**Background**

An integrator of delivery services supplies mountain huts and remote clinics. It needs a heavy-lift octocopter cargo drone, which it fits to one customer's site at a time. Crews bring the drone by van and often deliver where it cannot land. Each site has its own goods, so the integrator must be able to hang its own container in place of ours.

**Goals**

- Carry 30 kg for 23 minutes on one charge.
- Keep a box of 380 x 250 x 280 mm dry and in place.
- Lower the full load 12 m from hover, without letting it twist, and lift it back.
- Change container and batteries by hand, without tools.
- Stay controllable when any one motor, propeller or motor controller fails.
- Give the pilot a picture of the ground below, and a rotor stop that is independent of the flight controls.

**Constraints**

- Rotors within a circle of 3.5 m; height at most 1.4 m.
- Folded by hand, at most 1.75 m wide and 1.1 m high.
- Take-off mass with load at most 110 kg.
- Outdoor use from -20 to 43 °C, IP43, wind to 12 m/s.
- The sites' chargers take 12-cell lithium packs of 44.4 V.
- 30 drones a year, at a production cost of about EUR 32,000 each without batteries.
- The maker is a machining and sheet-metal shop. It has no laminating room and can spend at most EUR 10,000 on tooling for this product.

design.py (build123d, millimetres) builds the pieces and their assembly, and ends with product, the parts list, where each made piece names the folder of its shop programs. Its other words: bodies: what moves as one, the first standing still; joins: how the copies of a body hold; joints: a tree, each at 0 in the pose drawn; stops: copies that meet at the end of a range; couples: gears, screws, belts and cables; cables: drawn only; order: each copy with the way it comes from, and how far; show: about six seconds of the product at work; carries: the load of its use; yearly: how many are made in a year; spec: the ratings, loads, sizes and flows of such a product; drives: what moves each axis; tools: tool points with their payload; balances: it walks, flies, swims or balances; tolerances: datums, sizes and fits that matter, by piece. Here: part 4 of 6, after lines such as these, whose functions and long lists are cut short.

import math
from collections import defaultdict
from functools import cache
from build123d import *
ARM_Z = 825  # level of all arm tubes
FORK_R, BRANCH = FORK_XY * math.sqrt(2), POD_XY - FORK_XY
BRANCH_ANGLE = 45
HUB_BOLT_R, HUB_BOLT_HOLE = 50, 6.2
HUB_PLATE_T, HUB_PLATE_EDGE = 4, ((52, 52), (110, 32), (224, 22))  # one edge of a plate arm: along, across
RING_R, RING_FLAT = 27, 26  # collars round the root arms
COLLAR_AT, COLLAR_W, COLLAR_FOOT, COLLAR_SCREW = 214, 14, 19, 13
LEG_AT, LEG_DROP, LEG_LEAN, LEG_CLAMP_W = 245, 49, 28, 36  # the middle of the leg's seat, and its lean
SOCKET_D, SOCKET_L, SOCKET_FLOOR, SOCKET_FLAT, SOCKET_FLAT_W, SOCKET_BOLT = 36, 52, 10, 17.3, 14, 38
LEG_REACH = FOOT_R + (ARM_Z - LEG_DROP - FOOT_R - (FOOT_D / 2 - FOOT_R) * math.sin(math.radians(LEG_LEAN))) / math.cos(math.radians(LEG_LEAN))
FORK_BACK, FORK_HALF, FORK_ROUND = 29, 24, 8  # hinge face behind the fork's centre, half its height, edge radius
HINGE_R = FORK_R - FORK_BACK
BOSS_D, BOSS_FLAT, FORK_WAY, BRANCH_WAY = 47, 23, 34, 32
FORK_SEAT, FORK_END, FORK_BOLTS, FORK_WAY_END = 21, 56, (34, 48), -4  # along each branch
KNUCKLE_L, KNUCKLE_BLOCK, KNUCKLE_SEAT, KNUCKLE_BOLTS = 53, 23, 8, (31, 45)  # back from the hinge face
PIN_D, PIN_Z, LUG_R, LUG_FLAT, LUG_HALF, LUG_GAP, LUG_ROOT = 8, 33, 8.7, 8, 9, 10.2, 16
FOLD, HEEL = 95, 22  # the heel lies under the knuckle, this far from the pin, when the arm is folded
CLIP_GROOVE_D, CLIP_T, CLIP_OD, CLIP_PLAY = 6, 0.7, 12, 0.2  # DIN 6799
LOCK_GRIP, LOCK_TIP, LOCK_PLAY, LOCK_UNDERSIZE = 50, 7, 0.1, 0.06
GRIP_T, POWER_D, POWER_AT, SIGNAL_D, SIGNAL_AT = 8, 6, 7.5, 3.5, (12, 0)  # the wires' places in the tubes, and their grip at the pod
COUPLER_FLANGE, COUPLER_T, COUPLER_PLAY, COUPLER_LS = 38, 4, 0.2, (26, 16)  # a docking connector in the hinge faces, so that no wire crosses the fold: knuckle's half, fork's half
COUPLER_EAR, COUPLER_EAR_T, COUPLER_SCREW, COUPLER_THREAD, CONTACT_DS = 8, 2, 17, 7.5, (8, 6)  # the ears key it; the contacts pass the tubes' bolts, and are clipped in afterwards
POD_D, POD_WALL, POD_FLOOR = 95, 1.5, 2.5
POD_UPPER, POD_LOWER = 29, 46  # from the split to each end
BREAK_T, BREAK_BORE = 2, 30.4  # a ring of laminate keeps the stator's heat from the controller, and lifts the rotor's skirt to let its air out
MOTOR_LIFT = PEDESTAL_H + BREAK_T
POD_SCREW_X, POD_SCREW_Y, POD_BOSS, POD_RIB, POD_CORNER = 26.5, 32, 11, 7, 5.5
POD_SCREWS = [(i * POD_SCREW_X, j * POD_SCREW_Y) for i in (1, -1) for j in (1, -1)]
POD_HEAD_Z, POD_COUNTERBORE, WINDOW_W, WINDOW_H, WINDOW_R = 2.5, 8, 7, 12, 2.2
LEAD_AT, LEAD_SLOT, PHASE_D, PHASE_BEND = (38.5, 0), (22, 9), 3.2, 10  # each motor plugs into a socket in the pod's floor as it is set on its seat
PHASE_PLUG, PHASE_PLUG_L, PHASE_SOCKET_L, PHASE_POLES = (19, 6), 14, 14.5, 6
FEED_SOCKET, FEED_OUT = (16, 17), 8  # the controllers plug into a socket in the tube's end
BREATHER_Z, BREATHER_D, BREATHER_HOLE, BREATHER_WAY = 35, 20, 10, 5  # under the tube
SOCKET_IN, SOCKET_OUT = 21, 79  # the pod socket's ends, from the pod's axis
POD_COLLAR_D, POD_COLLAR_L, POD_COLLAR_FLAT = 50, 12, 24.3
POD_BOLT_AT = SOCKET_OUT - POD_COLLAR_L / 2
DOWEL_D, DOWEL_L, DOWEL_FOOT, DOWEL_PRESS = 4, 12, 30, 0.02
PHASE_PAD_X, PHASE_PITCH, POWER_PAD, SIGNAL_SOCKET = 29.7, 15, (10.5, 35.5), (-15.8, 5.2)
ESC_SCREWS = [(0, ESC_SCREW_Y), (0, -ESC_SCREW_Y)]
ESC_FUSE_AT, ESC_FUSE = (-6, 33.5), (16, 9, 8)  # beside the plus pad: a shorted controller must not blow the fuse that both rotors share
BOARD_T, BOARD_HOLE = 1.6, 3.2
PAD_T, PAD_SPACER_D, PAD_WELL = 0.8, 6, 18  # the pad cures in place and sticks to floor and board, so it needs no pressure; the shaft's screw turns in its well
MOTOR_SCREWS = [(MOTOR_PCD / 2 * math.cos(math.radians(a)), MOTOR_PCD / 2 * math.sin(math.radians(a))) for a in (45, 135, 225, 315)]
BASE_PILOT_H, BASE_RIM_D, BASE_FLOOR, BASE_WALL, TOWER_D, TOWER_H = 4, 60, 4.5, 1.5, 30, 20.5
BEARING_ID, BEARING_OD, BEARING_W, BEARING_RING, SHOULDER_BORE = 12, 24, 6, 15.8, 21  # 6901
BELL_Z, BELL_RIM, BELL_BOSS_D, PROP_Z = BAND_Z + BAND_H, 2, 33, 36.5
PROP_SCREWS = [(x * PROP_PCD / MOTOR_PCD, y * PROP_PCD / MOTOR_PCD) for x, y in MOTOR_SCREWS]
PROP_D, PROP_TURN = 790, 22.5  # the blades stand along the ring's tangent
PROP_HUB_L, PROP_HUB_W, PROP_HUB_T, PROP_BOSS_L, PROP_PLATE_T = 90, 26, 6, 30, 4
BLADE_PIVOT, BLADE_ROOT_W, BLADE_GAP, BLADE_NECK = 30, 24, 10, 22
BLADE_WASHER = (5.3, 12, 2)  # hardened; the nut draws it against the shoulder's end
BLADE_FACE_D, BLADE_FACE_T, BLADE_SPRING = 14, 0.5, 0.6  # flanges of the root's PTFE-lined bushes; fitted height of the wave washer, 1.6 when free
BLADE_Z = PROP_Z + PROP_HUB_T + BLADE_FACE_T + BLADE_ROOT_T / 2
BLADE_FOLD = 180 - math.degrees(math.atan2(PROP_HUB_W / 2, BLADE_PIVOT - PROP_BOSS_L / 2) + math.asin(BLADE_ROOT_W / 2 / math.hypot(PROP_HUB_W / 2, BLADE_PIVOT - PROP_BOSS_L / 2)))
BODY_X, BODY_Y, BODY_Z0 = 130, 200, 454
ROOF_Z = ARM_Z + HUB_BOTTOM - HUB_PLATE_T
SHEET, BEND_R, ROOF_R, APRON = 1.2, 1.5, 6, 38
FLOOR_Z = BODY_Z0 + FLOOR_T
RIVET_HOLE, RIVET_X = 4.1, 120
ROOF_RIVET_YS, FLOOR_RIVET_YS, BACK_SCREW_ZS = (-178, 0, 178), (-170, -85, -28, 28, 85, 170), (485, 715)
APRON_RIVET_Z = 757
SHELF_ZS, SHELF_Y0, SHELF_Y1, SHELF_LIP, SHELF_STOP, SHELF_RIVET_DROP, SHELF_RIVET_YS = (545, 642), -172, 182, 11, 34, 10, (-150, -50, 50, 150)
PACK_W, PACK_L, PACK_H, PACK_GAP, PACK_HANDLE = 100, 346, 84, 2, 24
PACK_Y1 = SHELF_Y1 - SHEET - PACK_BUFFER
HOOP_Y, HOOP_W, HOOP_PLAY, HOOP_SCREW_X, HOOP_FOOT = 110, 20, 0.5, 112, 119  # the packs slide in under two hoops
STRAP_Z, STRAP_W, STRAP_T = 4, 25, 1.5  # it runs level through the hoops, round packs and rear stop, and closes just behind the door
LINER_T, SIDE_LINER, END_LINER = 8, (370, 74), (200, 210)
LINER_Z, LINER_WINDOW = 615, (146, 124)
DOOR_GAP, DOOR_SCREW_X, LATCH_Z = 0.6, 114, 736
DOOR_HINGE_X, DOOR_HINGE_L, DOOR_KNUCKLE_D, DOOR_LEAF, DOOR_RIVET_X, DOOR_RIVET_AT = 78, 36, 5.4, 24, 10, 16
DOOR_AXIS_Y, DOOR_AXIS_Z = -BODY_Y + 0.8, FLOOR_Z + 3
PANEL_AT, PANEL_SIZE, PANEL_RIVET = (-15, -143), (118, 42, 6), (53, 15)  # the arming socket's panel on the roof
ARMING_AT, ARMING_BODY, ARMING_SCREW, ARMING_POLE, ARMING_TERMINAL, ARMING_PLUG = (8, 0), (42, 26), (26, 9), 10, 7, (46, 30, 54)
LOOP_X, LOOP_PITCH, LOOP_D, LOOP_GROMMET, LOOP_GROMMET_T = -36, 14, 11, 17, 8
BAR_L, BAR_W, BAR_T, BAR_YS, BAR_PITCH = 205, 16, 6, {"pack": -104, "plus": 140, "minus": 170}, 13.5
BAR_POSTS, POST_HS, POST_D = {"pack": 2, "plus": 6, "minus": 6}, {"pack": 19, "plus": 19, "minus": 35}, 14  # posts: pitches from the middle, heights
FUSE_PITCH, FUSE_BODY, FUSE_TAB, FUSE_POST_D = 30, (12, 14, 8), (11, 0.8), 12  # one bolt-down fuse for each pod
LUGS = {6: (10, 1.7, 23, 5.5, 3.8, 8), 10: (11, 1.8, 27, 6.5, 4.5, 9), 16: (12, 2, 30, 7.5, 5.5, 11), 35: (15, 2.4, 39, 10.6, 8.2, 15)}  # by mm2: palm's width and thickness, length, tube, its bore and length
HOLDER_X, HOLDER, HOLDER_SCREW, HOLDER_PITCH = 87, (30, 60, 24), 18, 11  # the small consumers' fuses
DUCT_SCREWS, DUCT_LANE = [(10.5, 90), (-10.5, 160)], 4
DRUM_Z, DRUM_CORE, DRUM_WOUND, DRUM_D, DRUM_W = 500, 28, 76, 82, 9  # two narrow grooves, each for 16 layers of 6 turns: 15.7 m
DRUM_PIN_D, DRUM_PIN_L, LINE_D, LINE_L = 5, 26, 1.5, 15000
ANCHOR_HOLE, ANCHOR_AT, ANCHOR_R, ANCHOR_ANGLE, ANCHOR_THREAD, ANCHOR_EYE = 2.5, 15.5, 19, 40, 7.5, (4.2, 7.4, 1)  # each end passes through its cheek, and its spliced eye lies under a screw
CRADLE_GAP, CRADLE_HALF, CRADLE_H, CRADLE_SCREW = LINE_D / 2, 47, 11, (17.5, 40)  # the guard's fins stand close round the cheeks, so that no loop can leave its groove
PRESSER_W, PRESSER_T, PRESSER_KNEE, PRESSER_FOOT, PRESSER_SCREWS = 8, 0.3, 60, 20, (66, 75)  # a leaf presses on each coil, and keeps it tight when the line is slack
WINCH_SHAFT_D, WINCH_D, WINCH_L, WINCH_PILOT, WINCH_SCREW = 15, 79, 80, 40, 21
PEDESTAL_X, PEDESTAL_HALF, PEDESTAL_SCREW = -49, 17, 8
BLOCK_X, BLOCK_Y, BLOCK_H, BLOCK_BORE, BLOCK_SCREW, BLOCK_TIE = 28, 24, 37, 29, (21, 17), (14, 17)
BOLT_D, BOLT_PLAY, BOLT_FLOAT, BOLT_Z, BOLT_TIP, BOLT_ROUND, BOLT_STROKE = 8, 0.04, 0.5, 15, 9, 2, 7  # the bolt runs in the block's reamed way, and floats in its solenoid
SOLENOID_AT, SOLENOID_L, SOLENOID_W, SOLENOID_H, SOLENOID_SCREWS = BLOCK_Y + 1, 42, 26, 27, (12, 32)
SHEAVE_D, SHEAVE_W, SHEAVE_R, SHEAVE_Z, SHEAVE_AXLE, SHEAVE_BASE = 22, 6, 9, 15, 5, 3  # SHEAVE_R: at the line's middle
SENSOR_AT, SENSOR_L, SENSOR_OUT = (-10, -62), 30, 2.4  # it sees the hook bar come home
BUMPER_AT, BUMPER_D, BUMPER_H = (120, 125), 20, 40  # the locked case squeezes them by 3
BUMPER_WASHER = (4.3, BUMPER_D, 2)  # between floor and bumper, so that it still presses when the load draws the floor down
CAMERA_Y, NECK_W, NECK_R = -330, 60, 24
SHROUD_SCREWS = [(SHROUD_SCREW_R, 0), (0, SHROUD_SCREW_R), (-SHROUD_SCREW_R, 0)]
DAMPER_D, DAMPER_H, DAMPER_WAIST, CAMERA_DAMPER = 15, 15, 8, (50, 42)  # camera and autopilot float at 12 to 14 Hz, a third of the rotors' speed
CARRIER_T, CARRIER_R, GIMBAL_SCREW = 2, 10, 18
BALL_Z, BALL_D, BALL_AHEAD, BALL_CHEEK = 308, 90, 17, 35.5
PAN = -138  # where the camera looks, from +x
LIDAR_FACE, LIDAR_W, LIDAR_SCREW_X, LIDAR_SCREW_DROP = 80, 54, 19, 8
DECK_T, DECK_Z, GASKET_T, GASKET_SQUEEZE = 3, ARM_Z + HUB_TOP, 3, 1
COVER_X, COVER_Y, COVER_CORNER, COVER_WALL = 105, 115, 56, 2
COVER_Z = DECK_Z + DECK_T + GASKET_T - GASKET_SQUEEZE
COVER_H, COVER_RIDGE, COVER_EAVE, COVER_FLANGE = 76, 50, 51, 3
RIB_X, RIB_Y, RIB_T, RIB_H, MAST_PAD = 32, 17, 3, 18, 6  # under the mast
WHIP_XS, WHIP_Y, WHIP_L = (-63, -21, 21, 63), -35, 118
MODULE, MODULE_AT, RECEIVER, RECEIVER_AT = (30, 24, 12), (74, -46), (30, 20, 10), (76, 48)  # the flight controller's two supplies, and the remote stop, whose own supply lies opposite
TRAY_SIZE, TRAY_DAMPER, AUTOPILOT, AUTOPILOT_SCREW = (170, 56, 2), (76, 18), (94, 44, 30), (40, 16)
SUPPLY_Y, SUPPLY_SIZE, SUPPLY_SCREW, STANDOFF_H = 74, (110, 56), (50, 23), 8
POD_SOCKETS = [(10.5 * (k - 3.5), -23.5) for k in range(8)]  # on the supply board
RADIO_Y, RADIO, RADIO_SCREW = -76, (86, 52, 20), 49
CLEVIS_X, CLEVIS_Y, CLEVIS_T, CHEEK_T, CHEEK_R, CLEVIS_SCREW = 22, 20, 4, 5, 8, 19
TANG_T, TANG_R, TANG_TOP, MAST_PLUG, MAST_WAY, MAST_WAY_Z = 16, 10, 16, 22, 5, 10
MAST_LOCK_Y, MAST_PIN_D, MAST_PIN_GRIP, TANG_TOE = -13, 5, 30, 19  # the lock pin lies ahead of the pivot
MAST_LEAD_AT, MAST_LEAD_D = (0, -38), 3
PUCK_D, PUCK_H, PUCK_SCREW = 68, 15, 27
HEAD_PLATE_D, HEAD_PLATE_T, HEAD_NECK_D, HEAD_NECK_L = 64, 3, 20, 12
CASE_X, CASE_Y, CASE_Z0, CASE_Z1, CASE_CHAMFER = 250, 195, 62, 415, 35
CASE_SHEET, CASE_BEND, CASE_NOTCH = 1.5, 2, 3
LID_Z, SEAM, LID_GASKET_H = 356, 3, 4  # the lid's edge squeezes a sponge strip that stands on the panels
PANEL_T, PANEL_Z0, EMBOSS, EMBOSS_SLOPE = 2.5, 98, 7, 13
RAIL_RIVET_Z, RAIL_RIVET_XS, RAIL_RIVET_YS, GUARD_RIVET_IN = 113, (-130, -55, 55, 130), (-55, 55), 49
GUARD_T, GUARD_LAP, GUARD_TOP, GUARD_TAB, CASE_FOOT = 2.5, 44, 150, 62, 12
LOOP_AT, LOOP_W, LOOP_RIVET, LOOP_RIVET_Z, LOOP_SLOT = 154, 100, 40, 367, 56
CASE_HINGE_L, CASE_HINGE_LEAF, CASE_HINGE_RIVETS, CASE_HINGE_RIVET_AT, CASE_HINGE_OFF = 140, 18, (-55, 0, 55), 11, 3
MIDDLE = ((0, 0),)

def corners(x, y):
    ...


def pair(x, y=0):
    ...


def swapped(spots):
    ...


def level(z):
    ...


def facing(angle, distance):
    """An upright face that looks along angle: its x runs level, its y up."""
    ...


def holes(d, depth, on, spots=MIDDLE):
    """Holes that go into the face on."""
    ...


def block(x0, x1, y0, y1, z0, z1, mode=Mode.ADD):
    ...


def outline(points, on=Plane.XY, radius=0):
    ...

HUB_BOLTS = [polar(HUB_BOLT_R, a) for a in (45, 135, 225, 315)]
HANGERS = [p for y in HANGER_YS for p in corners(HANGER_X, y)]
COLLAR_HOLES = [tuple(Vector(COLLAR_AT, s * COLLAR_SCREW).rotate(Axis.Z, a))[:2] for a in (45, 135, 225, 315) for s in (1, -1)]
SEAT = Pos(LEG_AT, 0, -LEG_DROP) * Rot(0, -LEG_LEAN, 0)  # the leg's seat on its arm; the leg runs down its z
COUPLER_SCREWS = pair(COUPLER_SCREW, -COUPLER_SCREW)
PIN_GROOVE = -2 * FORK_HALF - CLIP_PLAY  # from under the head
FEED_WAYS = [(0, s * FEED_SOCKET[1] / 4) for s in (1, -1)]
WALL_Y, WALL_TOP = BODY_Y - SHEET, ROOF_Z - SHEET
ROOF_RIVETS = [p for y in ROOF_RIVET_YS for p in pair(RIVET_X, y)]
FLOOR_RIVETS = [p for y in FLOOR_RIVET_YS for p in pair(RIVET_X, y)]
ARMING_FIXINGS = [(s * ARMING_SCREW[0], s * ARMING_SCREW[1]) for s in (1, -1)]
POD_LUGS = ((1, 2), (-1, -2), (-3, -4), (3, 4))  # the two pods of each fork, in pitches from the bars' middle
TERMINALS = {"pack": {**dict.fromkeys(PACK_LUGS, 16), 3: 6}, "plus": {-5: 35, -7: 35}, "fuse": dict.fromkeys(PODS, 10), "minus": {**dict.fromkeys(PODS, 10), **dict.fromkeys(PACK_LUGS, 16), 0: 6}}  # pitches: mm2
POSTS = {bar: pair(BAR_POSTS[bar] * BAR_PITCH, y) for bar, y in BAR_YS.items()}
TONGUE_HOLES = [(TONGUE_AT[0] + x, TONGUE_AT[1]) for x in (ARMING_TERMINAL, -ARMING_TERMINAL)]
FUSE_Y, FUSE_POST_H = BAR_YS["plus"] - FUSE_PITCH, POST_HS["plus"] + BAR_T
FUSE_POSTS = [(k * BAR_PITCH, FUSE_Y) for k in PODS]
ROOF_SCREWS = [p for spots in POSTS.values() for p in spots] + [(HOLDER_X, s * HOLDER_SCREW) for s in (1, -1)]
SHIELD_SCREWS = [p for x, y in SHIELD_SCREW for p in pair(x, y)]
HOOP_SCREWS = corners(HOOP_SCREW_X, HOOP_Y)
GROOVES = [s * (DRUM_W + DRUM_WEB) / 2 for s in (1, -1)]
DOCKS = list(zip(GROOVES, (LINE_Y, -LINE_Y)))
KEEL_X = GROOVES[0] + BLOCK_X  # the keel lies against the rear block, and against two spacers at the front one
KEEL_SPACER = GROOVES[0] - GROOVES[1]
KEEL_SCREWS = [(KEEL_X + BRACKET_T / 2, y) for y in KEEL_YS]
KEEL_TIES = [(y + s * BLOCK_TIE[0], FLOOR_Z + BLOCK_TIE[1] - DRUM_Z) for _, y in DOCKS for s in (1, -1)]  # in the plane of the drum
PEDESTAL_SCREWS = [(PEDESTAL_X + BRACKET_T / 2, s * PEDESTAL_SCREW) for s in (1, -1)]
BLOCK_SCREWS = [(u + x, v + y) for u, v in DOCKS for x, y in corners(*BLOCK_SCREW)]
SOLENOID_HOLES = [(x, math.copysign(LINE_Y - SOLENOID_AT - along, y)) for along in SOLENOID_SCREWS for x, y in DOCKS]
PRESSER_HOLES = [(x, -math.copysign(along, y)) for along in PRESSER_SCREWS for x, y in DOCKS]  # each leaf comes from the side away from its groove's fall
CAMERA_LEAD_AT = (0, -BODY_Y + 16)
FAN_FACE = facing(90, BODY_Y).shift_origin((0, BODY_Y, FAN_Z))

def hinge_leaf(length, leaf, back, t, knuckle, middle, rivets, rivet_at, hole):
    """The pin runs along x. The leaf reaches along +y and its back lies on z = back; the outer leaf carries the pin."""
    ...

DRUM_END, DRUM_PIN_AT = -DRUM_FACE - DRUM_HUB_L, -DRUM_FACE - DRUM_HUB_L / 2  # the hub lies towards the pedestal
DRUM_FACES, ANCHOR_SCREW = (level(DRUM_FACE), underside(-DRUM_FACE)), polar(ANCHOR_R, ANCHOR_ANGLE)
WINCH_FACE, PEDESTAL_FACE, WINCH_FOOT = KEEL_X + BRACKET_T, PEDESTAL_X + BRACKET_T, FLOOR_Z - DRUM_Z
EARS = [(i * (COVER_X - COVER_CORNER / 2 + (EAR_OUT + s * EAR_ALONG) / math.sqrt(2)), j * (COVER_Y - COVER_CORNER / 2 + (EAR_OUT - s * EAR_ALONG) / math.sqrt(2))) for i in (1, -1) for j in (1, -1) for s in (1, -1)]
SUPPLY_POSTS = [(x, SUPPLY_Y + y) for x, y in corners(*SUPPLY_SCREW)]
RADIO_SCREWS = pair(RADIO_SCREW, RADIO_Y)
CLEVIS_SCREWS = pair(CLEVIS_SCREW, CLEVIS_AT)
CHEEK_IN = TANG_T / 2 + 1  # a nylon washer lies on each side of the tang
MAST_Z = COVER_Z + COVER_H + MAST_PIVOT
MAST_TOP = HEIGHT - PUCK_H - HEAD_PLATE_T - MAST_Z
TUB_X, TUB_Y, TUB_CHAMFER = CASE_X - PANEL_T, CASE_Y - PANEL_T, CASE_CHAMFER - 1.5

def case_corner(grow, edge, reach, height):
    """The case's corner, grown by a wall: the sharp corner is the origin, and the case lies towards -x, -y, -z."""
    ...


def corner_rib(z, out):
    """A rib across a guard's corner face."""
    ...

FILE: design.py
@cache
def make_floor_corner_guard():
    """Drawn like the lid's guard, with its foot towards +z."""
    c, tall, rivet = CASE_CHAMFER, GUARD_TOP - CASE_Z0, CASE_Z0 - RAIL_RIVET_Z
    edge = TUB_CHAMFER + PANEL_T - 0.1
    with BuildPart() as part:
        add(case_corner(GUARD_T, edge, GUARD_TAB, tall))
        block(-GUARD_TAB, -c - 3, -c, GUARD_T, -tall, rivet - 13, Mode.SUBTRACT)
        block(-c, GUARD_T, -GUARD_TAB, -c - 3, -tall, rivet - 13, Mode.SUBTRACT)
        extrude(outline([(-GUARD_TAB + 2, -GUARD_TAB + 2), (-c + 6, -GUARD_TAB + 2), (-c + 6, -c - 6), (-c - 6, -c + 6), (-GUARD_TAB + 2, -c + 6)], level(-6), 3), CASE_FOOT + 6, dir=(0, 0, 1))
        for z, out in ((5 - tall, 2), (rivet + 6, 5), (rivet - 3, 5)):
            corner_rib(z, out)
        add(case_corner(0, edge, 2 * GUARD_TAB, tall), mode=Mode.SUBTRACT)
        holes(RIVET_HOLE, GUARD_T, facing(0, GUARD_T), [(-GUARD_RIVET_IN, rivet)])
        holes(RIVET_HOLE, GUARD_T, facing(90, GUARD_T), [(GUARD_RIVET_IN, rivet)])
    return part.part


@cache
def make_strap_loop():
    """Lies on the lid's edge, which runs along x; the lid lies towards -y and -z."""
    c, skirt, t = CASE_CHAMFER, CASE_Z1 - LID_Z, GUARD_T
    with BuildPart() as part:
        extrude(outline([(0, -skirt), (t, -skirt), (t, -c - 2), (6, -c), (6, 5 - c), (10 - c, 2), (-c, 2), (-c, 0), (0, -c)], Plane.YZ), LOOP_W / 2, both=True)
        extrude(outline([(-1, 1 - c), (7, 1 - c), (7, 6 - c), (0, 6 - c), (6 - c, 0), (6 - c, 3), (-c - 1, 3), (-c - 1, 0)], Plane.YZ), LOOP_SLOT / 2, both=True, mode=Mode.SUBTRACT)
        holes(RIVET_HOLE, t, facing(90, t), pair(LOOP_RIVET, LOOP_RIVET_Z - CASE_Z1))
    return part.part


@cache
def make_case_hinge_lid_leaf():
    return hinge_leaf(CASE_HINGE_L, CASE_HINGE_LEAF, -CASE_HINGE_OFF, CASE_SHEET, 5.4, False, CASE_HINGE_RIVETS, CASE_HINGE_RIVET_AT, RIVET_HOLE)


@cache
def make_case_hinge_tub_leaf():
    return hinge_leaf(CASE_HINGE_L, CASE_HINGE_LEAF, -CASE_HINGE_OFF, CASE_SHEET, 5.4, True, CASE_HINGE_RIVETS, CASE_HINGE_RIVET_AT, RIVET_HOLE)

# ================================================================ where each copy stands, what it moves with, and when it goes in
places, bodies, joins, joints, stops, drives, cables = defaultdict(list), defaultdict(list, airframe=[]), [], [], [], [], []
WORLD, FLIP = Location(), Rot(180, 0, 0)
LYING = Location(Plane((0, 0, 0), x_dir=(0, 0, 1), z_dir=(1, 0, 0)))  # lays a tube along x
X, Y, Z, MINUS_X, MINUS_Y, MINUS_Z = (1, 0, 0), (0, 1, 0), (0, 0, 1), (-1, 0, 0), (0, -1, 0), (0, 0, -1)


def at(frame, point=(0, 0, 0)):
    return [round(v, 4) for v in (frame * Pos(*point)).position]


def along(frame, way):
    return [round(v, 6) for v in ((frame * Pos(*way)).position - frame.position).normalized()]


def copy(piece, place, body="airframe"):
    places[piece].append(place)
    bodies[body].append(f"{piece}-{len(places[piece])}")
    return bodies[body][-1]


def put(copies, frame=WORLD, way=Z, travel=60):
    return {"put": [copies] if isinstance(copies, str) else copies, "from": along(frame, way), "travel": travel}


def group(name, steps, frame, way, travel):
    """Built aside, then put in as one."""
    steps[0] = {"put": steps[0]["put"]}
    return [{"group": name, "steps": steps}, put("@" + name, frame, way, travel)]


def fasten(piece, frame, spots=MIDDLE, body="airframe", travel=30):
    """Screws, nuts or rivets on a face, which come from its +z."""
    frame = Location(frame) if isinstance(frame, Plane) else frame
    return put([copy(piece, frame * Pos(*p), body) for p in spots], frame, Z, travel)


def down(z):
    """A face that looks down, with x and y swapped, so that swapped() spots keep their places."""
    return Location(Plane((0, 0, z), x_dir=(0, 1, 0), z_dir=(0, 0, -1)))


def joint(name, kind, on, frame, axis, **more):
    joints.append({"name": name, "type": kind, "on": on, "moves": name, "at": at(frame), "axis": along(frame, axis), **more})


def stop(name, value, a, b):
    stops.append({"joint": name, "at": value, "between": [a, b]})


def lock_joint(name, body, frame, grip):
    """Gives what must come first for the joint that the pin locks."""
    out = grip + LOCK_TIP + 2
    joint(name, "slide", body, frame, Z, range=[0, out], comes_out=True)  # its balls keep the pin in until its button is pressed
    return {name: out}


def cable(d, colour, *stations):
    """Each station: body, frame, point, direction."""
    cables.append({"d": d, "finish": f"{colour} rubber", "through": [[b, at(f, p), along(f, w)] for b, f, p, w in stations]})


def on(body, frame, *points):
    return [(body, frame, p, w) for p, w in points]


def bearing(frame, housing, shaft, fixed, turning):
    rings = [copy("Bearing outer ring", frame, fixed), copy("Bearing inner ring", frame, turning)]
    joins.extend([[rings[0], housing, "press"], [rings[1], shaft, "press"]])
    return rings


ROTOR_RATED, ROTOR_PEAK, ROTOR_RPM = 2.8, 6, 3900
rotors, propeller_steps = [], []


def motor(name, end, fork, hand, turn):
    """A motor on the pod's end face, and its propeller, which is fitted last of all."""
    base, stator = copy("Motor base", end, fork), copy("Motor stator", end, fork)
    bell, ring, shaft = (copy(p, end, name) for p in ("Motor bell", "Motor rotor", "Motor shaft"))
    joins.extend([[stator, base, "glue"], [ring, bell, "glue"], [shaft, bell, "press"]])
    inside = end * Pos(0, 0, -BASE_PILOT_H) * FLIP
    steps = [put(base), put(stator, end, Z, 30),
             put(bearing(end * Pos(0, 0, -BASE_PILOT_H), base, shaft, fork, name), end, MINUS_Z, 15), put(copy("Bearing spacer", end, name), end, Z, 25),
             put(bearing(end * Pos(0, 0, TOWER_H - BEARING_W), base, shaft, fork, name), end, Z, 15),
             *group(f"{name} bell", [put(bell), put(ring, end, MINUS_Z, 15), put(shaft, end, Z, 50)], end, Z, 40),
             fasten("Shaft washer", inside, body=name), fasten("Shaft screw, thread lock", inside * Pos(0, 0, 1), body=name)]
    upward = 1 if along(end, Z)[2] > 0 else -1
    joint(name, "hinge", fork, end, (0, 0, upward * hand))
    drives.append({"joint": name, "by": [stator, ring], "rated": ROTOR_RATED, "peak": ROTOR_PEAK, "speed": ROTOR_RPM * 6})
    rotors.append(name)

    face = end * Rot(0, 0, upward * turn) * Pos(0, 0, PROP_Z)
    clamp = face * Pos(0, 0, PROP_HUB_T + BLADE_GAP)
    hub, plate, blades, springs = copy("Propeller hub", face, name), copy("Propeller clamp plate", clamp, name), [], []
    for k in (0, 1):
        root = face * Rot(0, 0, 180 * k) * Pos(BLADE_PIVOT, 0, BLADE_Z - PROP_Z) * Rot(90 - 90 * upward, 0, 0)
        fold = f"{name} blade {k + 1}"
        blades.append(copy("Propeller blade CCW" if hand > 0 else "Propeller blade CW", root, fold))
        springs.append(copy("Blade spring", clamp * Rot(0, 0, 180 * k) * Pos(BLADE_PIVOT, 0, -BLADE_SPRING), name))
        joint(fold, "hinge", name, root, Z, range=[-round(BLADE_FOLD, 1), round(BLADE_FOLD, 1)], holds_by=[springs[-1], blades[-1]])
    top = clamp * Pos(0, 0, PROP_PLATE_T)
    propeller_steps.extend([*group(f"{name} propeller", [put(hub), fasten("Blade bolt", top * FLIP, pair(BLADE_PIVOT), name, 35), put(blades, end, Z, 25), put(springs, end, Z, 20), put(plate, end, Z, 20),
                                                         fasten("Blade washer", top, pair(BLADE_PIVOT), name, 15), fasten("Lock nut M5", top * Pos(0, 0, BLADE_WASHER[2]), pair(BLADE_PIVOT), name, 15)], end, Z, 30),
                            fasten("Propeller screw, thread lock", top, PROP_SCREWS, name)])
    return [*group(f"{name} motor", steps, end, Z, 20), fasten("Motor screw, thread lock", end * Pos(0, 0, BASE_FLOOR), MOTOR_SCREWS, fork, 45)]


def pod_end(half, end, body):
    """A pod half with its speed controller, whose phases end in the motor's socket."""
    floor = end * Pos(0, 0, -MOTOR_LIFT - POD_FLOOR) * FLIP
    board, socket = floor * Pos(0, 0, PAD_T + BOARD_T), copy("Phase socket", end * Pos(0, 0, -MOTOR_LIFT), body)
    pad, controller = copy("Thermal pad", floor, body), copy("Speed controller", floor * Pos(0, 0, PAD_T), body)
    fuse = copy("Controller fuse", board * Pos(*ESC_FUSE_AT), body)
    joins.append([fuse, controller, "glue"])  # soldered, in the plus pole
    ring, spacers = copy("Heat break", end * Pos(0, 0, -BREAK_T), body), [copy("Pad spacer", floor * Pos(*p), body) for p in ESC_SCREWS]
    joins.extend([*([piece, half, "glue"] for piece in (socket, ring, pad, *spacers)), [pad, controller, "glue"]])  # the ring's bond seals the pilot, and the spacers stay put while the pad is spread
    x, z = LEAD_AT[0] - PHASE_BEND, PHASE_D / 2 + PHASE_BEND
    for k in (-1, 0, 1):  # the three phases, each in a loop
        y, pole = k * PHASE_PITCH, k * PHASE_POLES
        cable(PHASE_D, "black", *on(body, board, ((PHASE_PAD_X, y, PHASE_D / 2), MINUS_X), ((x - PHASE_BEND, y, z), Z), ((x, (y + pole) / 2, z + PHASE_BEND), (1, -0.4 * k, 0)),
                                    ((LEAD_AT[0], pole, PHASE_SOCKET_L - POD_FLOOR - PAD_T - BOARD_T), MINUS_Z)))
    return board, [put(half), put(socket, end, Z, 20), put(ring, end, Z, 10), put(spacers, floor, Z, 30), {"put": [pad], "in_place": "poured"},
                   *group(f"controller {len(places['Speed controller'])}", [put(controller), put(fuse, floor, Z, 15)], floor, Z, 60), fasten("Board screw M3x8, thread lock", board, ESC_SCREWS, body, 50)]


def cross_bolts(frame, spots, flat, body):
    return [fasten("Cross bolt", frame * Pos(0, 0, flat), spots, body, 60), fasten("Lock nut M4", frame * down(-flat), swapped(spots), body, 15)]


def from_socket(spot, well, height=6):
    """From a socket of the supply board, under the autopilot's tray, into the deck's well."""
    x, y = spot
    start = [((x, SUPPLY_Y + y, SUPPLY_TOP + height), Z), ((x * 0.9, SUPPLY_Y + y - 16, SUPPLY_TOP + 22), MINUS_Y)] if y > 0 else [((x, SUPPLY_Y + y, SUPPLY_TOP + height), (0, -1, 1))]
    return on("airframe", WORLD, *start, ((x * 0.7, SUPPLY_Y - 36, SUPPLY_TOP + 3), (-x / 40, -1, -0.6)), ((well[0] + x / 6, well[1] + 14, DECK_Z + 11), (-x / 60, -1, 0)), ((*well, DECK_Z - 3), MINUS_Z))


BAR_UNDER = {bar: WALL_TOP - height - BAR_T for bar, height in POST_HS.items()}
LUG_YS, LUG_ZS = {**BAR_YS, "fuse": FUSE_Y}, {**BAR_UNDER, "fuse": BAR_UNDER["plus"] - FUSE_TAB[1]}  # a pod's plus lug lies on its fuse's tab


def terminal(bar, k, way=MINUS_Y):
    """The mouth of a lug, as a cable's station."""
    width, _, length, d, *_ = LUGS[TERMINALS[bar][k]]
    return "airframe", WORLD, (k * BAR_PITCH, LUG_YS[bar] - length + width / 2, LUG_ZS[bar] - d / 2), way


def harness(arm, branch, pod, side, body, upper, lower, k):
    """Plus, minus and the signal cable of one pod: through the hub's well and the root tube to the fold's socket, and from the fold's plug through the branch."""
    socket_back, plug_out = HINGE_R - COUPLER_LS[0], HINGE_R + COUPLER_LS[1]
    plug_back, plug_end = -SOCKET_IN - GRIP_T, 2 * FEED_OUT - SOCKET_IN
    for colour, s, bar, well in (("red", 1, "fuse", (11, 4, -16)), ("black", -1, "minus", (16, 7.5, -29))):
        v, w, lug_end = side * POWER_AT, s * POWER_AT, terminal(bar, k)
        (x, y), z = at(arm, (well[0], side * well[1], 0))[:2], lug_end[2][2]
        under = on("airframe", WORLD, ((k * BAR_PITCH, FUSE_Y - 10, z), MINUS_Y)) if bar == "minus" else []
        cable(POWER_D, colour, lug_end, *under, *on("airframe", WORLD, ((x, y + 22, z), MINUS_Y), ((x, y, z + 22), Z)),
              *on("airframe", arm, ((well[0], side * well[1], well[2]), Z), ((well[0] + 23, v, w), X), ((LEG_AT, v, w), X), ((socket_back, v, w), X)))
        cable(POWER_D, colour, *on(body, arm, ((plug_out, v, w), X)), *on(body, branch, ((FORK_SEAT + 4, v, w), X), ((BRANCH - SOCKET_OUT, v, w), X)), *on(body, pod, ((plug_back, s * 4, 0), X)))
        for board, up in ((upper, 1), (lower, -1)):  # the controllers' pigtails
            pad = (POWER_PAD[0], s * POWER_PAD[1], 0)
            across = s * -up
            cable(4, colour, *on(body, pod, ((plug_end, across * 4, up * FEED_SOCKET[1] / 4), X), ((POWER_PAD[0] + 1, across * 20, up * 8), (0, across, up * 0.4))), *on(body, board, (pad, MINUS_Z)))
    v, signal_in, signal_on = side * 13.5, (*SIGNAL_SOCKET, 4), (SIGNAL_SOCKET[0], -SIGNAL_SOCKET[1], 4)
    cable(SIGNAL_D, "grey", *from_socket(POD_SOCKETS[(5 - len(places["Branch tube"])) % 8], at(arm, (9, side * 4, 0))[:2], 4),
          *on("airframe", arm, ((30, v * 0.9, 5.5), X), ((HUB_BOLT_R, v, 5.5), X), ((LEG_AT, v, 5.5), X), ((HINGE_R - 70, v, 5.5), X), ((socket_back, side * SIGNAL_AT[0], 0), X)))
    cable(SIGNAL_D, "grey", *on(body, arm, ((plug_out, side * SIGNAL_AT[0], 0), X)), *on(body, branch, ((FORK_SEAT - 3, side * 10, 0), X), ((BRANCH - SOCKET_OUT, v, 0), X)),
          *on(body, pod, ((plug_back, side * SIGNAL_AT[0], 0), X), ((-SOCKET_IN, side * SIGNAL_AT[0], 0), X), ((-9, side * SIGNAL_AT[0], -12), MINUS_Z)), *on(body, lower, (signal_in, MINUS_Z)))
    cable(2, "grey", *on(body, lower, (signal_on, Z)), *on(body, pod, ((SIGNAL_SOCKET[0], -16, 0), Z)), *on(body, upper, (signal_in, MINUS_Z)))


def coupler(piece, face, body):
    """The wires' contacts are clipped in from behind; then it goes into its hinge face."""
    return [put(copy(piece, face, body), face, Z, 35), fasten("Board screw M3x8, thread lock", face * Pos(0, 0, COUPLER_EAR_T - COUPLER_T), COUPLER_SCREWS, body)]


def forked_arm(name, arm, hand, lugs):
    """A fork with its two branches and pods, pinned to its knuckle."""
    body, centre = f"{name} fold", arm * Pos(FORK_R, 0, 0)
    fork = copy("Fork", centre, body)
    hinge, lock = arm * Pos(HINGE_R, 0, -PIN_Z), arm * Pos(HINGE_R, 0, PIN_Z)
    steps = [put(fork)]
    for s in (1, -1):
        face = hinge * Location(facing(90 * s, LUG_HALF))
        steps.append(put(bush := copy("Hinge bush", face, body), face, Z, 12))
        joins.append([bush, fork, "press"])
    for side, lug_at in zip((1, -1), lugs):
        branch = centre * Rot(0, 0, side * BRANCH_ANGLE)
        pod = branch * Pos(BRANCH, 0, 0)
        label = f"{name} {'side' if abs(at(pod)[0]) > abs(at(pod)[1]) else 'end'}"
        tube_, socket = copy("Branch tube", branch * LYING, body), copy("Pod socket", pod * LYING, body)
        upper, lower = copy("Upper pod half", pod, body), copy("Lower pod half", pod * FLIP, body)
        dowel = copy("Pod dowel", pod * Pos(-POD_SCREW_X, 0, -DOWEL_FOOT), body)
        inlet, outside = pod * Location(facing(0, -SOCKET_IN - GRIP_T)) * Rot(0, 0, 90 - 90 * side), pod * Location(facing(180, POD_D / 2))
        bung, breather = copy("Tube plug", inlet, body), copy("Pod breather", outside * Pos(0, -BREATHER_Z), body)
        feed = [copy("Feed socket", inlet, body), *(copy("Feed plug", inlet * Pos(*p, GRIP_T + FEED_OUT), body) for p in FEED_WAYS)]
        joins.extend([[tube_, fork, "glue"], [tube_, socket, "glue"], [dowel, lower, "press"], [bung, tube_, "press"], [feed[0], bung, "glue"], [breather, lower, "snap"]])
        top, bottom = pod * Pos(0, 0, POD_UPPER + MOTOR_LIFT), pod * FLIP * Pos(0, 0, POD_LOWER + MOTOR_LIFT)
        upper_board, upper_steps = pod_end(upper, top, body)
        lower_board, lower_steps = pod_end(lower, bottom, body)
        turn = 90 - side * PROP_TURN
        steps += [put(tube_, branch, X, 45), *cross_bolts(branch, [(b, 0) for b in FORK_BOLTS], BOSS_FLAT, body),
                  put(socket, pod, X, 70), *cross_bolts(pod, [(-POD_BOLT_AT, 0)], POD_COLLAR_FLAT, body), put(bung, pod, X, 15), put(feed, pod, X, 15),
                  *group(f"{label} lower half", [*lower_steps, put(dowel, pod, Z, 35), put(breather, pod, MINUS_X, 10)], pod, MINUS_Z, 35), *group(f"{label} upper half", upper_steps, pod, Z, 35),
                  fasten("Pod screw, thread lock", pod * Pos(0, 0, POD_HEAD_Z), POD_SCREWS, body, 45),
                  *motor(f"{label} upper rotor", top, body, hand, turn), *motor(f"{label} lower rotor", bottom, body, -hand, turn)]
        harness(arm, branch, pod, side, body, upper_board, lower_board, lug_at)
    steps += coupler("Fold plug", arm * Location(facing(180, -HINGE_R)), body)
    head = Location(facing(90, FORK_HALF))
    pin, clip = copy("Hinge pin", hinge * head), copy("Hinge clip", hinge * head * Pos(0, 0, PIN_GROOVE - CLIP_T - 0.05))
    lock_pin = copy("Lock pin", lock * head, f"{name} lock")
    knuckle = f"Knuckle-{len(places['Fork'])}"
    # Folded, the arm is held by the same lock pin, in the second hole beside the hinge pin.
    # Before the forks go down, each propeller is turned along the root arm and its outer blade is folded inward; the craft is then 1570 wide.
    joint(body, "hinge", "airframe", hinge, Y, range=[0, FOLD], after=lock_joint(f"{name} lock", "airframe", lock * head, LOCK_GRIP), holds_by=[lock_pin, fork])
    stop(body, 0, fork, knuckle)
    stop(body, FOLD, fork, knuckle)
    return [*coupler("Fold socket", arm * Location(facing(0, HINGE_R)), "airframe"), *group(f"{name} fork", steps, arm, X, 40), put(pin, arm, Y, 60), put(clip, hinge * head, MINUS_X, 12), put(lock_pin, arm, Y, 60)]


def root_arm(name, arm, hub, collar):
    tube_, sleeve, clamp, knuckle = copy("Root tube", arm * LYING), copy("Root sleeve", arm * LYING), copy("Leg clamp", arm * Pos(LEG_AT, 0, 0)), copy("Knuckle", arm * Pos(HINGE_R, 0, 0))
    joins.extend([[sleeve, tube_, "glue"], [clamp, tube_, "glue"], [knuckle, tube_, "glue"], [sleeve, hub, "glue"], [sleeve, collar, "glue"]])
    steps = [put(tube_), put(sleeve, arm, MINUS_X, 200), put(clamp, arm, X, 335),
             fasten("Leg clamp bolt", arm * Location(facing(-90, RING_FLAT)), [(LEG_AT, 0)], travel=65), fasten("Lock nut M5", arm * Location(facing(90, RING_FLAT)), [(-LEG_AT, 0)], travel=15),
             put(knuckle, arm, X, 50), *cross_bolts(arm, [(HINGE_R - b, 0) for b in KNUCKLE_BOLTS], BOSS_FLAT, "airframe")]
    return group(f"{name} root arm", steps, arm, X, 200)


def leg(name, arm):
    face = arm * SEAT
    socket, tube_, foot = copy("Leg socket", face), copy("Leg", face), copy("Foot", face * Pos(0, 0, -LEG_REACH))
    joins.append([foot, tube_, "glue"])
    return [put(socket, face, MINUS_Z, 15), fasten("Leg socket screw, thread lock", face * down(-SOCKET_FLOOR), travel=70), *group(f"{name} leg", [put(tube_), put(foot, face, MINUS_Z, 30)], face, MINUS_Z, 50),
            fasten("Leg bolt", face * Location(facing(0, SOCKET_FLAT)), [(0, -SOCKET_BOLT)], travel=50), fasten("Lock nut M5", face * Location(facing(180, SOCKET_FLAT)), [(0, -SOCKET_BOLT)], travel=12)]


# ---------------------------------------------------------------- floor, with cargo lock and winch
UNDER = Pos(0, 0, BODY_Z0)
floor, grommet = copy("Body floor", UNDER), copy("Grommet", Pos(*CAMERA_LEAD_AT, FLOOR_Z))
joins.append([grommet, floor, "snap"])
order = [{"put": [floor]}, put(grommet, travel=10), put([copy("Lock block", Pos(*p, FLOOR_Z)) for p in DOCKS]), fasten("Frame screw, thread lock", down(BODY_Z0), swapped(BLOCK_SCREWS))]
for k, (x, y) in enumerate(DOCKS, 1):
    frame, name = Pos(x, y, FLOOR_Z) * Rot(0, 0, -math.copysign(90, y)), f"cargo lock {k}"
    solenoid, bolt = copy("Lock solenoid", frame), copy("Lock bolt", frame * Pos(0, 0, BOLT_Z) * LYING, name)
    top = frame * Pos(0, 0, BLOCK_H)
    axle = top * Pos(SHEAVE_R, 0, SHEAVE_Z) * Rot(90, 0, 0)
    lead, guide = copy("Lead block", top), copy("Line guide", top)
    joins.append([guide, lead, "glue"])
    order += [put([solenoid, bolt], frame, X, 20), *group(f"lead block {k}", [put([lead, copy("Lead sheave", axle, f"sheave {k}")]), put(guide, WORLD, MINUS_Z, 10)], WORLD, Z, 20),
              fasten("Button screw M4x10, thread lock", top * Pos(0, 0, SHEAVE_BASE), swapped(pair(BLOCK_SCREW[0])))]
    joint(name, "slide", "airframe", frame * Pos(SOLENOID_AT, 0, BOLT_Z), X, range=[0, BOLT_STROKE])
    joint(f"sheave {k}", "hinge", "airframe", axle, Z)
    drives.append({"joint": name, "by": [solenoid, bolt], "rated": 12, "peak": 25, "speed": 70})
    stop(name, BOLT_STROKE, bolt, solenoid)
order += [fasten("Board screw M3x8, thread lock", down(BODY_Z0), swapped(SOLENOID_HOLES)), put(copy("Dock sensor", Pos(*SENSOR_AT, BODY_Z0 - SENSOR_OUT))), fasten("Sensor nut", level(FLOOR_Z), [SENSOR_AT])]
order += [put([copy("Line presser", Pos(x, 0, FLOOR_Z) * Rot(0, 0, 180 * (y < 0))) for x, y in DOCKS]), fasten("Presser screw, thread lock", level(FLOOR_Z + PRESSER_T), PRESSER_HOLES),
          put(copy("Drum guard", Pos(0, 0, FLOOR_Z))), fasten("Tapping screw", down(BODY_Z0), swapped(corners(*CRADLE_SCREW)))]

WINCH = Pos(0, 0, DRUM_Z) * Location(facing(0, 0))
LINE_R = (DRUM_WOUND - LINE_D) / 2
LINE_PER_DEGREE = math.radians(LINE_R)
winch, shaft, drum = copy("Winch motor", WINCH), copy("Winch motor shaft", WINCH, "winch"), copy("Winch drum", WINCH, "winch")
coils, pin = [copy("Winch line", WINCH * turn * Pos(0, 0, GROOVES[0]), "winch") for turn in (WORLD, FLIP)], copy("Drum pin", WINCH * Pos(DRUM_PIN_L / 2, 0, DRUM_PIN_AT) * Rot(0, 90, 0), "winch")
stand = copy("Bearing pedestal", WINCH * Pos(0, 0, PEDESTAL_X))
joins.extend([*([coil, drum, "linked"] for coil in coils), [pin, drum, "press"]])
drum_steps = [put(drum), {"put": coils, "in_place": "wound"}]
for face in DRUM_FACES:
    eye = WINCH * Location(face.offset(ANCHOR_EYE[2]))
    drum_steps += [fasten("Anchor washer", eye, [ANCHOR_SCREW], "winch", 10), fasten("Button screw M4x8, thread lock", eye * Pos(0, 0, 0.8), [ANCHOR_SCREW], "winch", 15)]
order += group("winch", [put(copy("Winch bracket", WINCH * Pos(0, 0, KEEL_X))), put([winch, shaft], WORLD, X, 95), fasten("Winch motor screw, thread lock", WINCH * down(KEEL_X), corners(WINCH_SCREW, WINCH_SCREW)),
                         *group("drum", drum_steps, WORLD, MINUS_X, 75), put(pin, WORLD, Y, 35),
                         *group("pedestal", [put(stand), put(bearing(WINCH * Pos(0, 0, PEDESTAL_FACE - BEARING_W), stand, shaft, "airframe", "winch"), WORLD, X, 15)], WORLD, MINUS_X, 15)], WORLD, Z, 100)
order += [put([copy("Keel spacer", WINCH * Pos(*p, KEEL_X - KEEL_SPACER)) for p in KEEL_TIES[2:]], travel=30),
          fasten("Keel screw, thread lock", WINCH * Pos(0, 0, WINCH_FACE), KEEL_TIES[:2]), fasten("Long keel screw, thread lock", WINCH * Pos(0, 0, WINCH_FACE), KEEL_TIES[2:], travel=35),
          fasten("Frame screw, thread lock", down(BODY_Z0), swapped(KEEL_SCREWS + PEDESTAL_SCREWS))]
UNLOCKED = {"cargo lock 1": BOLT_STROKE, "cargo lock 2": BOLT_STROKE}
joint("winch", "hinge", "airframe", WINCH, Z, range=[0, round(LINE_L / LINE_PER_DEGREE)], after=UNLOCKED)
drives.append({"joint": "winch", "by": [winch, shaft], "rated": 24, "peak": 72, "speed": 420, "brake": True})

# ---------------------------------------------------------------- camera and lidar
NOSE, GIMBAL = Pos(0, CAMERA_Y, 0), Pos(0, CAMERA_Y, BALL_Z)
VIEW, CARRIER_Z = GIMBAL * Rot(0, 0, PAN), BODY_Z0 - DAMPER_H - CARRIER_T
BALL, LIDAR = VIEW * Pos(BALL_AHEAD, 0, 0), NOSE * Pos(0, 0, BODY_Z0 - LIDAR_SCREW_DROP) * Location(facing(-90, LIDAR_FACE))
links = [copy("Gimbal base", GIMBAL), copy("Gimbal yoke", VIEW, "camera pan"), copy("Gimbal cradle", VIEW, "camera roll"), copy("Gimbal camera", BALL, "camera tilt")]
for k, (name, parent, axis, reach, torque) in enumerate((("camera pan", "airframe", Z, [-102, 198], 0.15), ("camera roll", "camera pan", X, [-40, 40], 0.1), ("camera tilt", "camera roll", Y, [-25, 90], 0.06))):
    joint(name, "hinge", parent, BALL if k else VIEW, axis, range=reach)
    drives.append({"joint": name, "by": links[k:k + 2], "rated": torque, "peak": 2.5 * torque, "speed": 120})
lidar = [copy("Lidar", LIDAR), copy("Lidar lamp", LIDAR * Pos(0, 0, 12)), *(copy("Lidar window", LIDAR * Pos(x, -20, 25)) for x in (13, -13))]
camera_steps = [put(copy("Camera shroud", NOSE * UNDER), WORLD, MINUS_Z), fasten("Tapping screw", NOSE * Pos(0, 0, FLOOR_Z), SHROUD_SCREWS),
                *group("camera", [put(copy("Camera carrier", NOSE * Pos(0, 0, CARRIER_Z))), put(links, WORLD, MINUS_Z, 20), fasten("Board screw M3x8, thread lock", NOSE * Pos(0, 0, CARRIER_Z + CARRIER_T), corners(GIMBAL_SCREW, GIMBAL_SCREW)),
                                  put([copy("Damper", NOSE * Pos(*p, CARRIER_Z + CARRIER_T)) for p in corners(*CAMERA_DAMPER)]), fasten("Button screw M4x6, thread lock", NOSE * down(CARRIER_Z), swapped(corners(*CAMERA_DAMPER)))], WORLD, MINUS_Z, 60),
                door_rest := fasten("Button screw M4x8, thread lock", NOSE * Pos(0, 0, FLOOR_Z), corners(*CAMERA_DAMPER)),
                put(lidar, LIDAR, Z, 20), fasten("Tapping screw", LIDAR * Pos(0, 0, 2), pair(LIDAR_SCREW_X))]

# ---------------------------------------------------------------- walls, shelves and roof
walls = []
for s in (1, -1):
    frame = Rot(0, 0, 90 - 90 * s)
    wall = copy("Side wall", frame)
    steps = [put(wall)]
    for face, spots in ((Location(facing(-90, SHEET - WALL_Y)), [(s * DOOR_SCREW_X, z) for z in BACK_SCREW_ZS]), (frame * Pos(0, 0, FLOOR_Z + SHEET), corners(*BUMPER_AT)[:2])):
        nuts = [copy("Clinch nut M4", face * Pos(*p)) for p in spots]
        joins.extend([nut, wall, "press"] for nut in nuts)  # clinched: the sheet flows into the nut's groove
        steps.append(put(nuts, face, Z, 10))
    nuts = [copy("Clinch nut M5", frame * down(WALL_TOP - SHEET) * Pos(y, x)) for x, y in HANGERS if x > 0]
    joins.extend([nut, wall, "press"] for nut in nuts)
    steps.append(put(nuts, WORLD, MINUS_Z, 10))
    liners = [copy("Side liner", frame * Location(facing(180, SHEET - BODY_X)) * Pos(0, z + 3 + SIDE_LINER[1] / 2)) for z in SHELF_ZS]
    joins.extend([pad, wall, "glue"] for pad in liners)
    walls.append(group(f"wall {len(walls) + 1}", [*steps, put(liners, frame, MINUS_X, 30)], frame, X, 60))
shelves = []
for k, z in enumerate(SHELF_ZS, 1):
    steps = [put(copy("Battery shelf", Pos(0, 0, z)))]
    for y in (HOOP_Y, -HOOP_Y):
        hoop, nuts = copy("Pack hoop", Pos(0, y, z)), [copy("Clinch nut M4", Pos(*p, z + SHEET)) for p in pair(HOOP_SCREW_X, y)]
        joins.extend([nut, hoop, "press"] for nut in nuts)
        steps += group(f"hoop {len(places['Pack hoop'])}", [put(hoop), put(nuts, travel=10)], WORLD, Z, 20)
    built, _ = group(f"shelf {k}", [*steps, fasten("Button screw M4x6, thread lock", down(z - SHEET), swapped(HOOP_SCREWS))], WORLD, Z, 0)
    shelves += [built, {"put": [f"@shelf {k}"], "path": [[-LINER_T - 1, 0, 0], [0, 0, 25], [-300, 0, 0]]}]

hinges = [copy("Door hinge fixed leaf", Pos(x, DOOR_AXIS_Y, DOOR_AXIS_Z)) for x in (DOOR_HINGE_X, -DOOR_HINGE_X)]
order += [*walls[0], *shelves, fasten("Wall rivet", facing(0, BODY_X), [(y, z - SHELF_RIVET_DROP) for z in SHELF_ZS for y in SHELF_RIVET_YS]),
          *walls[1], fasten("Wall rivet", facing(180, BODY_X), [(y, z - SHELF_RIVET_DROP) for z in SHELF_ZS for y in SHELF_RIVET_YS]), fasten("Floor rivet", down(BODY_Z0), swapped(FLOOR_RIVETS)),
          *(put([copy(piece, UNDER * Pos(*p, -BUMPER_WASHER[2])) for p in corners(*BUMPER_AT)], WORLD, MINUS_Z, 20) for piece in ("Bumper washer", "Cargo bumper"))]

PANEL = Pos(*PANEL_AT, ROOF_Z)
ARMING = PANEL * Pos(*ARMING_AT, PANEL_SIZE[2])
LUG_PLACES = [(size, Location(Plane((k * BAR_PITCH, LUG_YS[bar], LUG_ZS[bar]), x_dir=MINUS_Y, z_dir=MINUS_Z))) for bar, row in TERMINALS.items() for k, size in row.items()]
hung = [copy("Fuse holder", Pos(HOLDER_X, 0, WALL_TOP)), *(copy(f"Insulating post {POST_HS[bar]}", Pos(*p, WALL_TOP)) for bar, spots in POSTS.items() for p in spots), *(copy("Fuse post", Pos(*p, WALL_TOP)) for p in FUSE_POSTS)]
bars = [copy("Pack bar" if bar == "pack" else "Bus bar", Pos(0, y, BAR_UNDER[bar])) for bar, y in BAR_YS.items()]
fuse_ends = [(x, BAR_YS["plus"]) for x, _ in FUSE_POSTS]
socket_panel, loop_grommet = copy("Socket panel", PANEL), copy("Loop grommet", PANEL * Pos(0, 0, PANEL_SIZE[2] - LOOP_GROMMET_T))
roof, seals = copy("Roof", WORLD), [copy("Door seal", Location(facing(a, -WALL_Y)) * Pos(0, ROOF_Z - APRON)) for a in (90, -90)]
nuts = [copy("Clinch nut M6", down(WALL_TOP) * Pos(*p)) for p in swapped(HUB_BOLTS)]
joins.extend([[loop_grommet, socket_panel, "glue"], *([seal, roof, "glue"] for seal in seals), *([nut, roof, "press"] for nut in nuts)])
# The roof goes on with the pods' wires hanging from its well. They end in bare crimp contacts, and are drawn through hub and root tubes as those are fitted.
order += group("roof", [put(roof), put(nuts, WORLD, MINUS_Z, 10), put(seals[0], WORLD, Y, 20), put(seals[1], WORLD, MINUS_Y, 20),
                        put(socket_panel), fasten("Panel rivet", PANEL * Pos(0, 0, PANEL_SIZE[2]), corners(*PANEL_RIVET)), put(loop_grommet, travel=15),
                        put([copy("Arming socket", ARMING), copy("Arming plug", ARMING)]), fasten("Socket screw, nylon patch", ARMING * Pos(0, 0, 2), ARMING_FIXINGS),
                        put(copy("Cable duct", WORLD), WORLD, MINUS_Z), fasten("Tapping screw", level(ROOF_Z), DUCT_SCREWS),
                        put(hung, WORLD, MINUS_Z), fasten("Button screw M4x6, thread lock", level(ROOF_Z), ROOF_SCREWS), fasten("Terminal screw, thread lock", level(ROOF_Z), FUSE_POSTS),
                        put(bars, WORLD, MINUS_Z), *(fasten("Button screw M4x12, thread lock", down(BAR_UNDER[bar]), swapped(spots)) for bar, spots in POSTS.items()),
                        fasten("Tongue screw, thread lock", Pos(0, BAR_YS["pack"]) * down(BAR_UNDER["pack"]), swapped(TONGUE_HOLES)),
                        put([copy("Pod fuse", Pos(x, y + FUSE_PITCH / 2, LUG_ZS["fuse"])) for x, y in FUSE_POSTS], WORLD, MINUS_Z, 20), fasten("Terminal screw, thread lock", down(LUG_ZS["fuse"]), swapped(fuse_ends)),
                        put([copy(f"Cable lug {size}", place) for size, place in LUG_PLACES], WORLD, MINUS_Z, 20),
                        put([copy("Terminal screw, thread lock", place * Pos(0, 0, LUGS[size][1])) for size, place in LUG_PLACES], WORLD, MINUS_Z, 20),
                        put(copy("Terminal cover", WORLD), WORLD, MINUS_Z), fasten("Tapping screw", level(ROOF_Z), SHIELD_SCREWS)], WORLD, Z, 80)
order += [fasten("Wall rivet", level(ROOF_Z), ROOF_RIVETS), *(fasten("Wall rivet", facing(a, BODY_Y), pair(RIVET_X, APRON_RIVET_Z)) for a in (90, -90))]

# ---------------------------------------------------------------- hub, arms and legs
ARMS = {name: Pos(0, 0, ARM_Z) * Rot(0, 0, 45 + 90 * k) for k, name in enumerate(("rear right", "rear left", "front left", "front right"))}
SUPPLY_TOP = DECK_Z + DECK_T + STANDOFF_H + BOARD_T
collars = [copy("Root collar", arm * Pos(COLLAR_AT, 0, 0)) for arm in ARMS.values()]
hub = copy("Hub block", ARMS["rear right"])
order += [*group("hub plate", [put(copy("Hub plate", Pos(0, 0, ROOF_Z))), put(collars), fasten("Frame screw, thread lock", down(ROOF_Z), swapped(COLLAR_HOLES))], WORLD, Z, 80),
          fasten("Frame screw, thread lock", level(ROOF_Z + HUB_PLATE_T), HANGERS), put(hub)]
for (name, arm), collar in zip(ARMS.items(), collars):
    order += root_arm(name, arm, hub, collar)
DECK = Pos(0, 0, DECK_Z + DECK_T)
order += [*group("deck", [put(copy("Deck", Pos(0, 0, DECK_Z))), put([copy("Autopilot damper", DECK * Pos(*p)) for p in corners(*TRAY_DAMPER)]), fasten("Button screw M4x8, thread lock", down(DECK_Z), swapped(corners(*TRAY_DAMPER)))], WORLD, Z, 30),
          fasten("Hub bolt", DECK, HUB_BOLTS, travel=100)]
for name, arm in ARMS.items():
    order += leg(name, arm)
for k, (name, arm) in enumerate(ARMS.items()):
    order += forked_arm(name, arm, -1 if k % 2 else 1, POD_LUGS[k])

# ---------------------------------------------------------------- avionics, cover and mast
TRAY, COVER, MAST = DECK * Pos(0, 0, DAMPER_H), Pos(0, 0, COVER_Z), Pos(0, 0, MAST_Z)
RIDGE = COVER * Pos(0, 0, COVER_H)
WHIPS = [(x, WHIP_Y) for x in WHIP_XS]
STOP_SUPPLY_AT = (-RECEIVER_AT[0], RECEIVER_AT[1])
modules = [*(copy("Power module", DECK * Pos(*p)) for p in (*pair(*MODULE_AT), STOP_SUPPLY_AT)), copy("Stop receiver", DECK * Pos(*RECEIVER_AT))]
joins.extend([module, "Deck-1", "glue"] for module in modules)
order += [put(modules), fasten("Board standoff", DECK, SUPPLY_POSTS), put(copy("Supply board", DECK * Pos(0, SUPPLY_Y, STANDOFF_H))), fasten("Board screw M3x6, thread lock", level(SUPPLY_TOP), SUPPLY_POSTS),
          put(copy("Radio", DECK * Pos(0, RADIO_Y))), fasten("Board screw M3x6, thread lock", DECK * Pos(0, 0, 3), RADIO_SCREWS),
          *group("autopilot", [put(copy("Autopilot tray", TRAY)), put(copy("Flight controller", TRAY * Pos(0, 0, TRAY_SIZE[2]))), fasten("Board screw M3x8, thread lock", TRAY * down(0), swapped(corners(*AUTOPILOT_SCREW)))], WORLD, Z, 30),
          fasten("Button screw M4x6, thread lock", TRAY * Pos(0, 0, TRAY_SIZE[2]), corners(*TRAY_DAMPER)), put(gasket := copy("Cover gasket", DECK))]
cover, clevis, foot, mast = copy("Avionics cover", COVER), copy("Mast clevis", RIDGE), copy("Mast foot", MAST, "mast fold"), copy("Mast", MAST, "mast fold")
HEAD, MAST_LOCK = MAST * Pos(0, 0, MAST_TOP), MAST * Pos(0, MAST_LOCK_Y) * Location(facing(180, CHEEK_IN + CHEEK_T))
head, washers = copy("Antenna plate", HEAD, "mast fold"), [copy("Friction washer", MAST * Location(facing(a, TANG_T / 2))) for a in (0, 180)]
bushes = [copy("Lead bush", RIDGE * Pos(*MAST_LEAD_AT)), copy("Lead bush", MAST * Location(facing(-90, TANG_TOE)) * Pos(0, MAST_WAY_Z), "mast fold")]
mast_pin = copy("Mast lock pin", MAST_LOCK, "mast lock")
joins.extend([[gasket, "Deck-1", "glue"], [mast, foot, "glue"], [head, mast, "glue"], [bushes[0], cover, "glue"], [bushes[1], foot, "glue"]])
order += group("cover", [put(cover), put(bushes[0], travel=10), put(clevis), fasten("Button screw M4x10, thread lock", RIDGE * down(-MAST_PAD), swapped(CLEVIS_SCREWS)),
                         *group("mast", [put(foot), put(bushes[1], WORLD, MINUS_Y, 10), put(mast), put(head), put(copy("Satellite antenna", HEAD * Pos(0, 0, HEAD_PLATE_T), "mast fold")),
                                         fasten("Antenna screw, thread lock", HEAD * down(0), swapped(pair(PUCK_SCREW)), "mast fold")], WORLD, Z, 30),
                         put(washers, WORLD, Y, 20), fasten("Mast thumb screw", MAST * Location(facing(0, CHEEK_IN + CHEEK_T))), put(mast_pin, MAST_LOCK, Z, 45),
                         fasten("Whip antenna", RIDGE, WHIPS), fasten("Bulkhead nut", RIDGE * down(-COVER_WALL), swapped(WHIPS), travel=25)], WORLD, Z, 80)
order += [fasten("Board screw M3x8, thread lock", COVER * Pos(0, 0, COVER_FLANGE), EARS), *camera_steps]
joint("mast fold", "hinge", "airframe", MAST, MINUS_X, range=[0, 90], after=lock_joint("mast lock", "airframe", MAST_LOCK, MAST_PIN_GRIP), holds_by=[mast_pin, foot])
stop("mast fold", 0, foot, clevis)
stop("mast fold", 90, foot, clevis)

# ---------------------------------------------------------------- batteries, rear panel and door
for z in SHELF_ZS:
    packs = [copy("Battery pack", Pos(s * (PACK_GAP + PACK_W / 2), PACK_Y1, z)) for s in (1, -1)]
    strap = copy("Battery strap", Pos(0, 0, z + STRAP_Z))
    joins.extend([strap, pack, "tie"] for pack in packs)  # drawn tight and closed by its hook-and-loop end
    order += [put(packs, WORLD, MINUS_Y, 400), {"put": [strap], "in_place": "tied"}]
rear, door, FAN = copy("Rear panel", WORLD), copy("Battery door", WORLD, "door"), Location(FAN_FACE)
pads = [copy(piece, Location(facing(a, -WALL_Y)) * Pos(0, LINER_Z), b) for piece, a, b in (("Rear liner", -90, "airframe"), ("End liner", 90, "door"))]
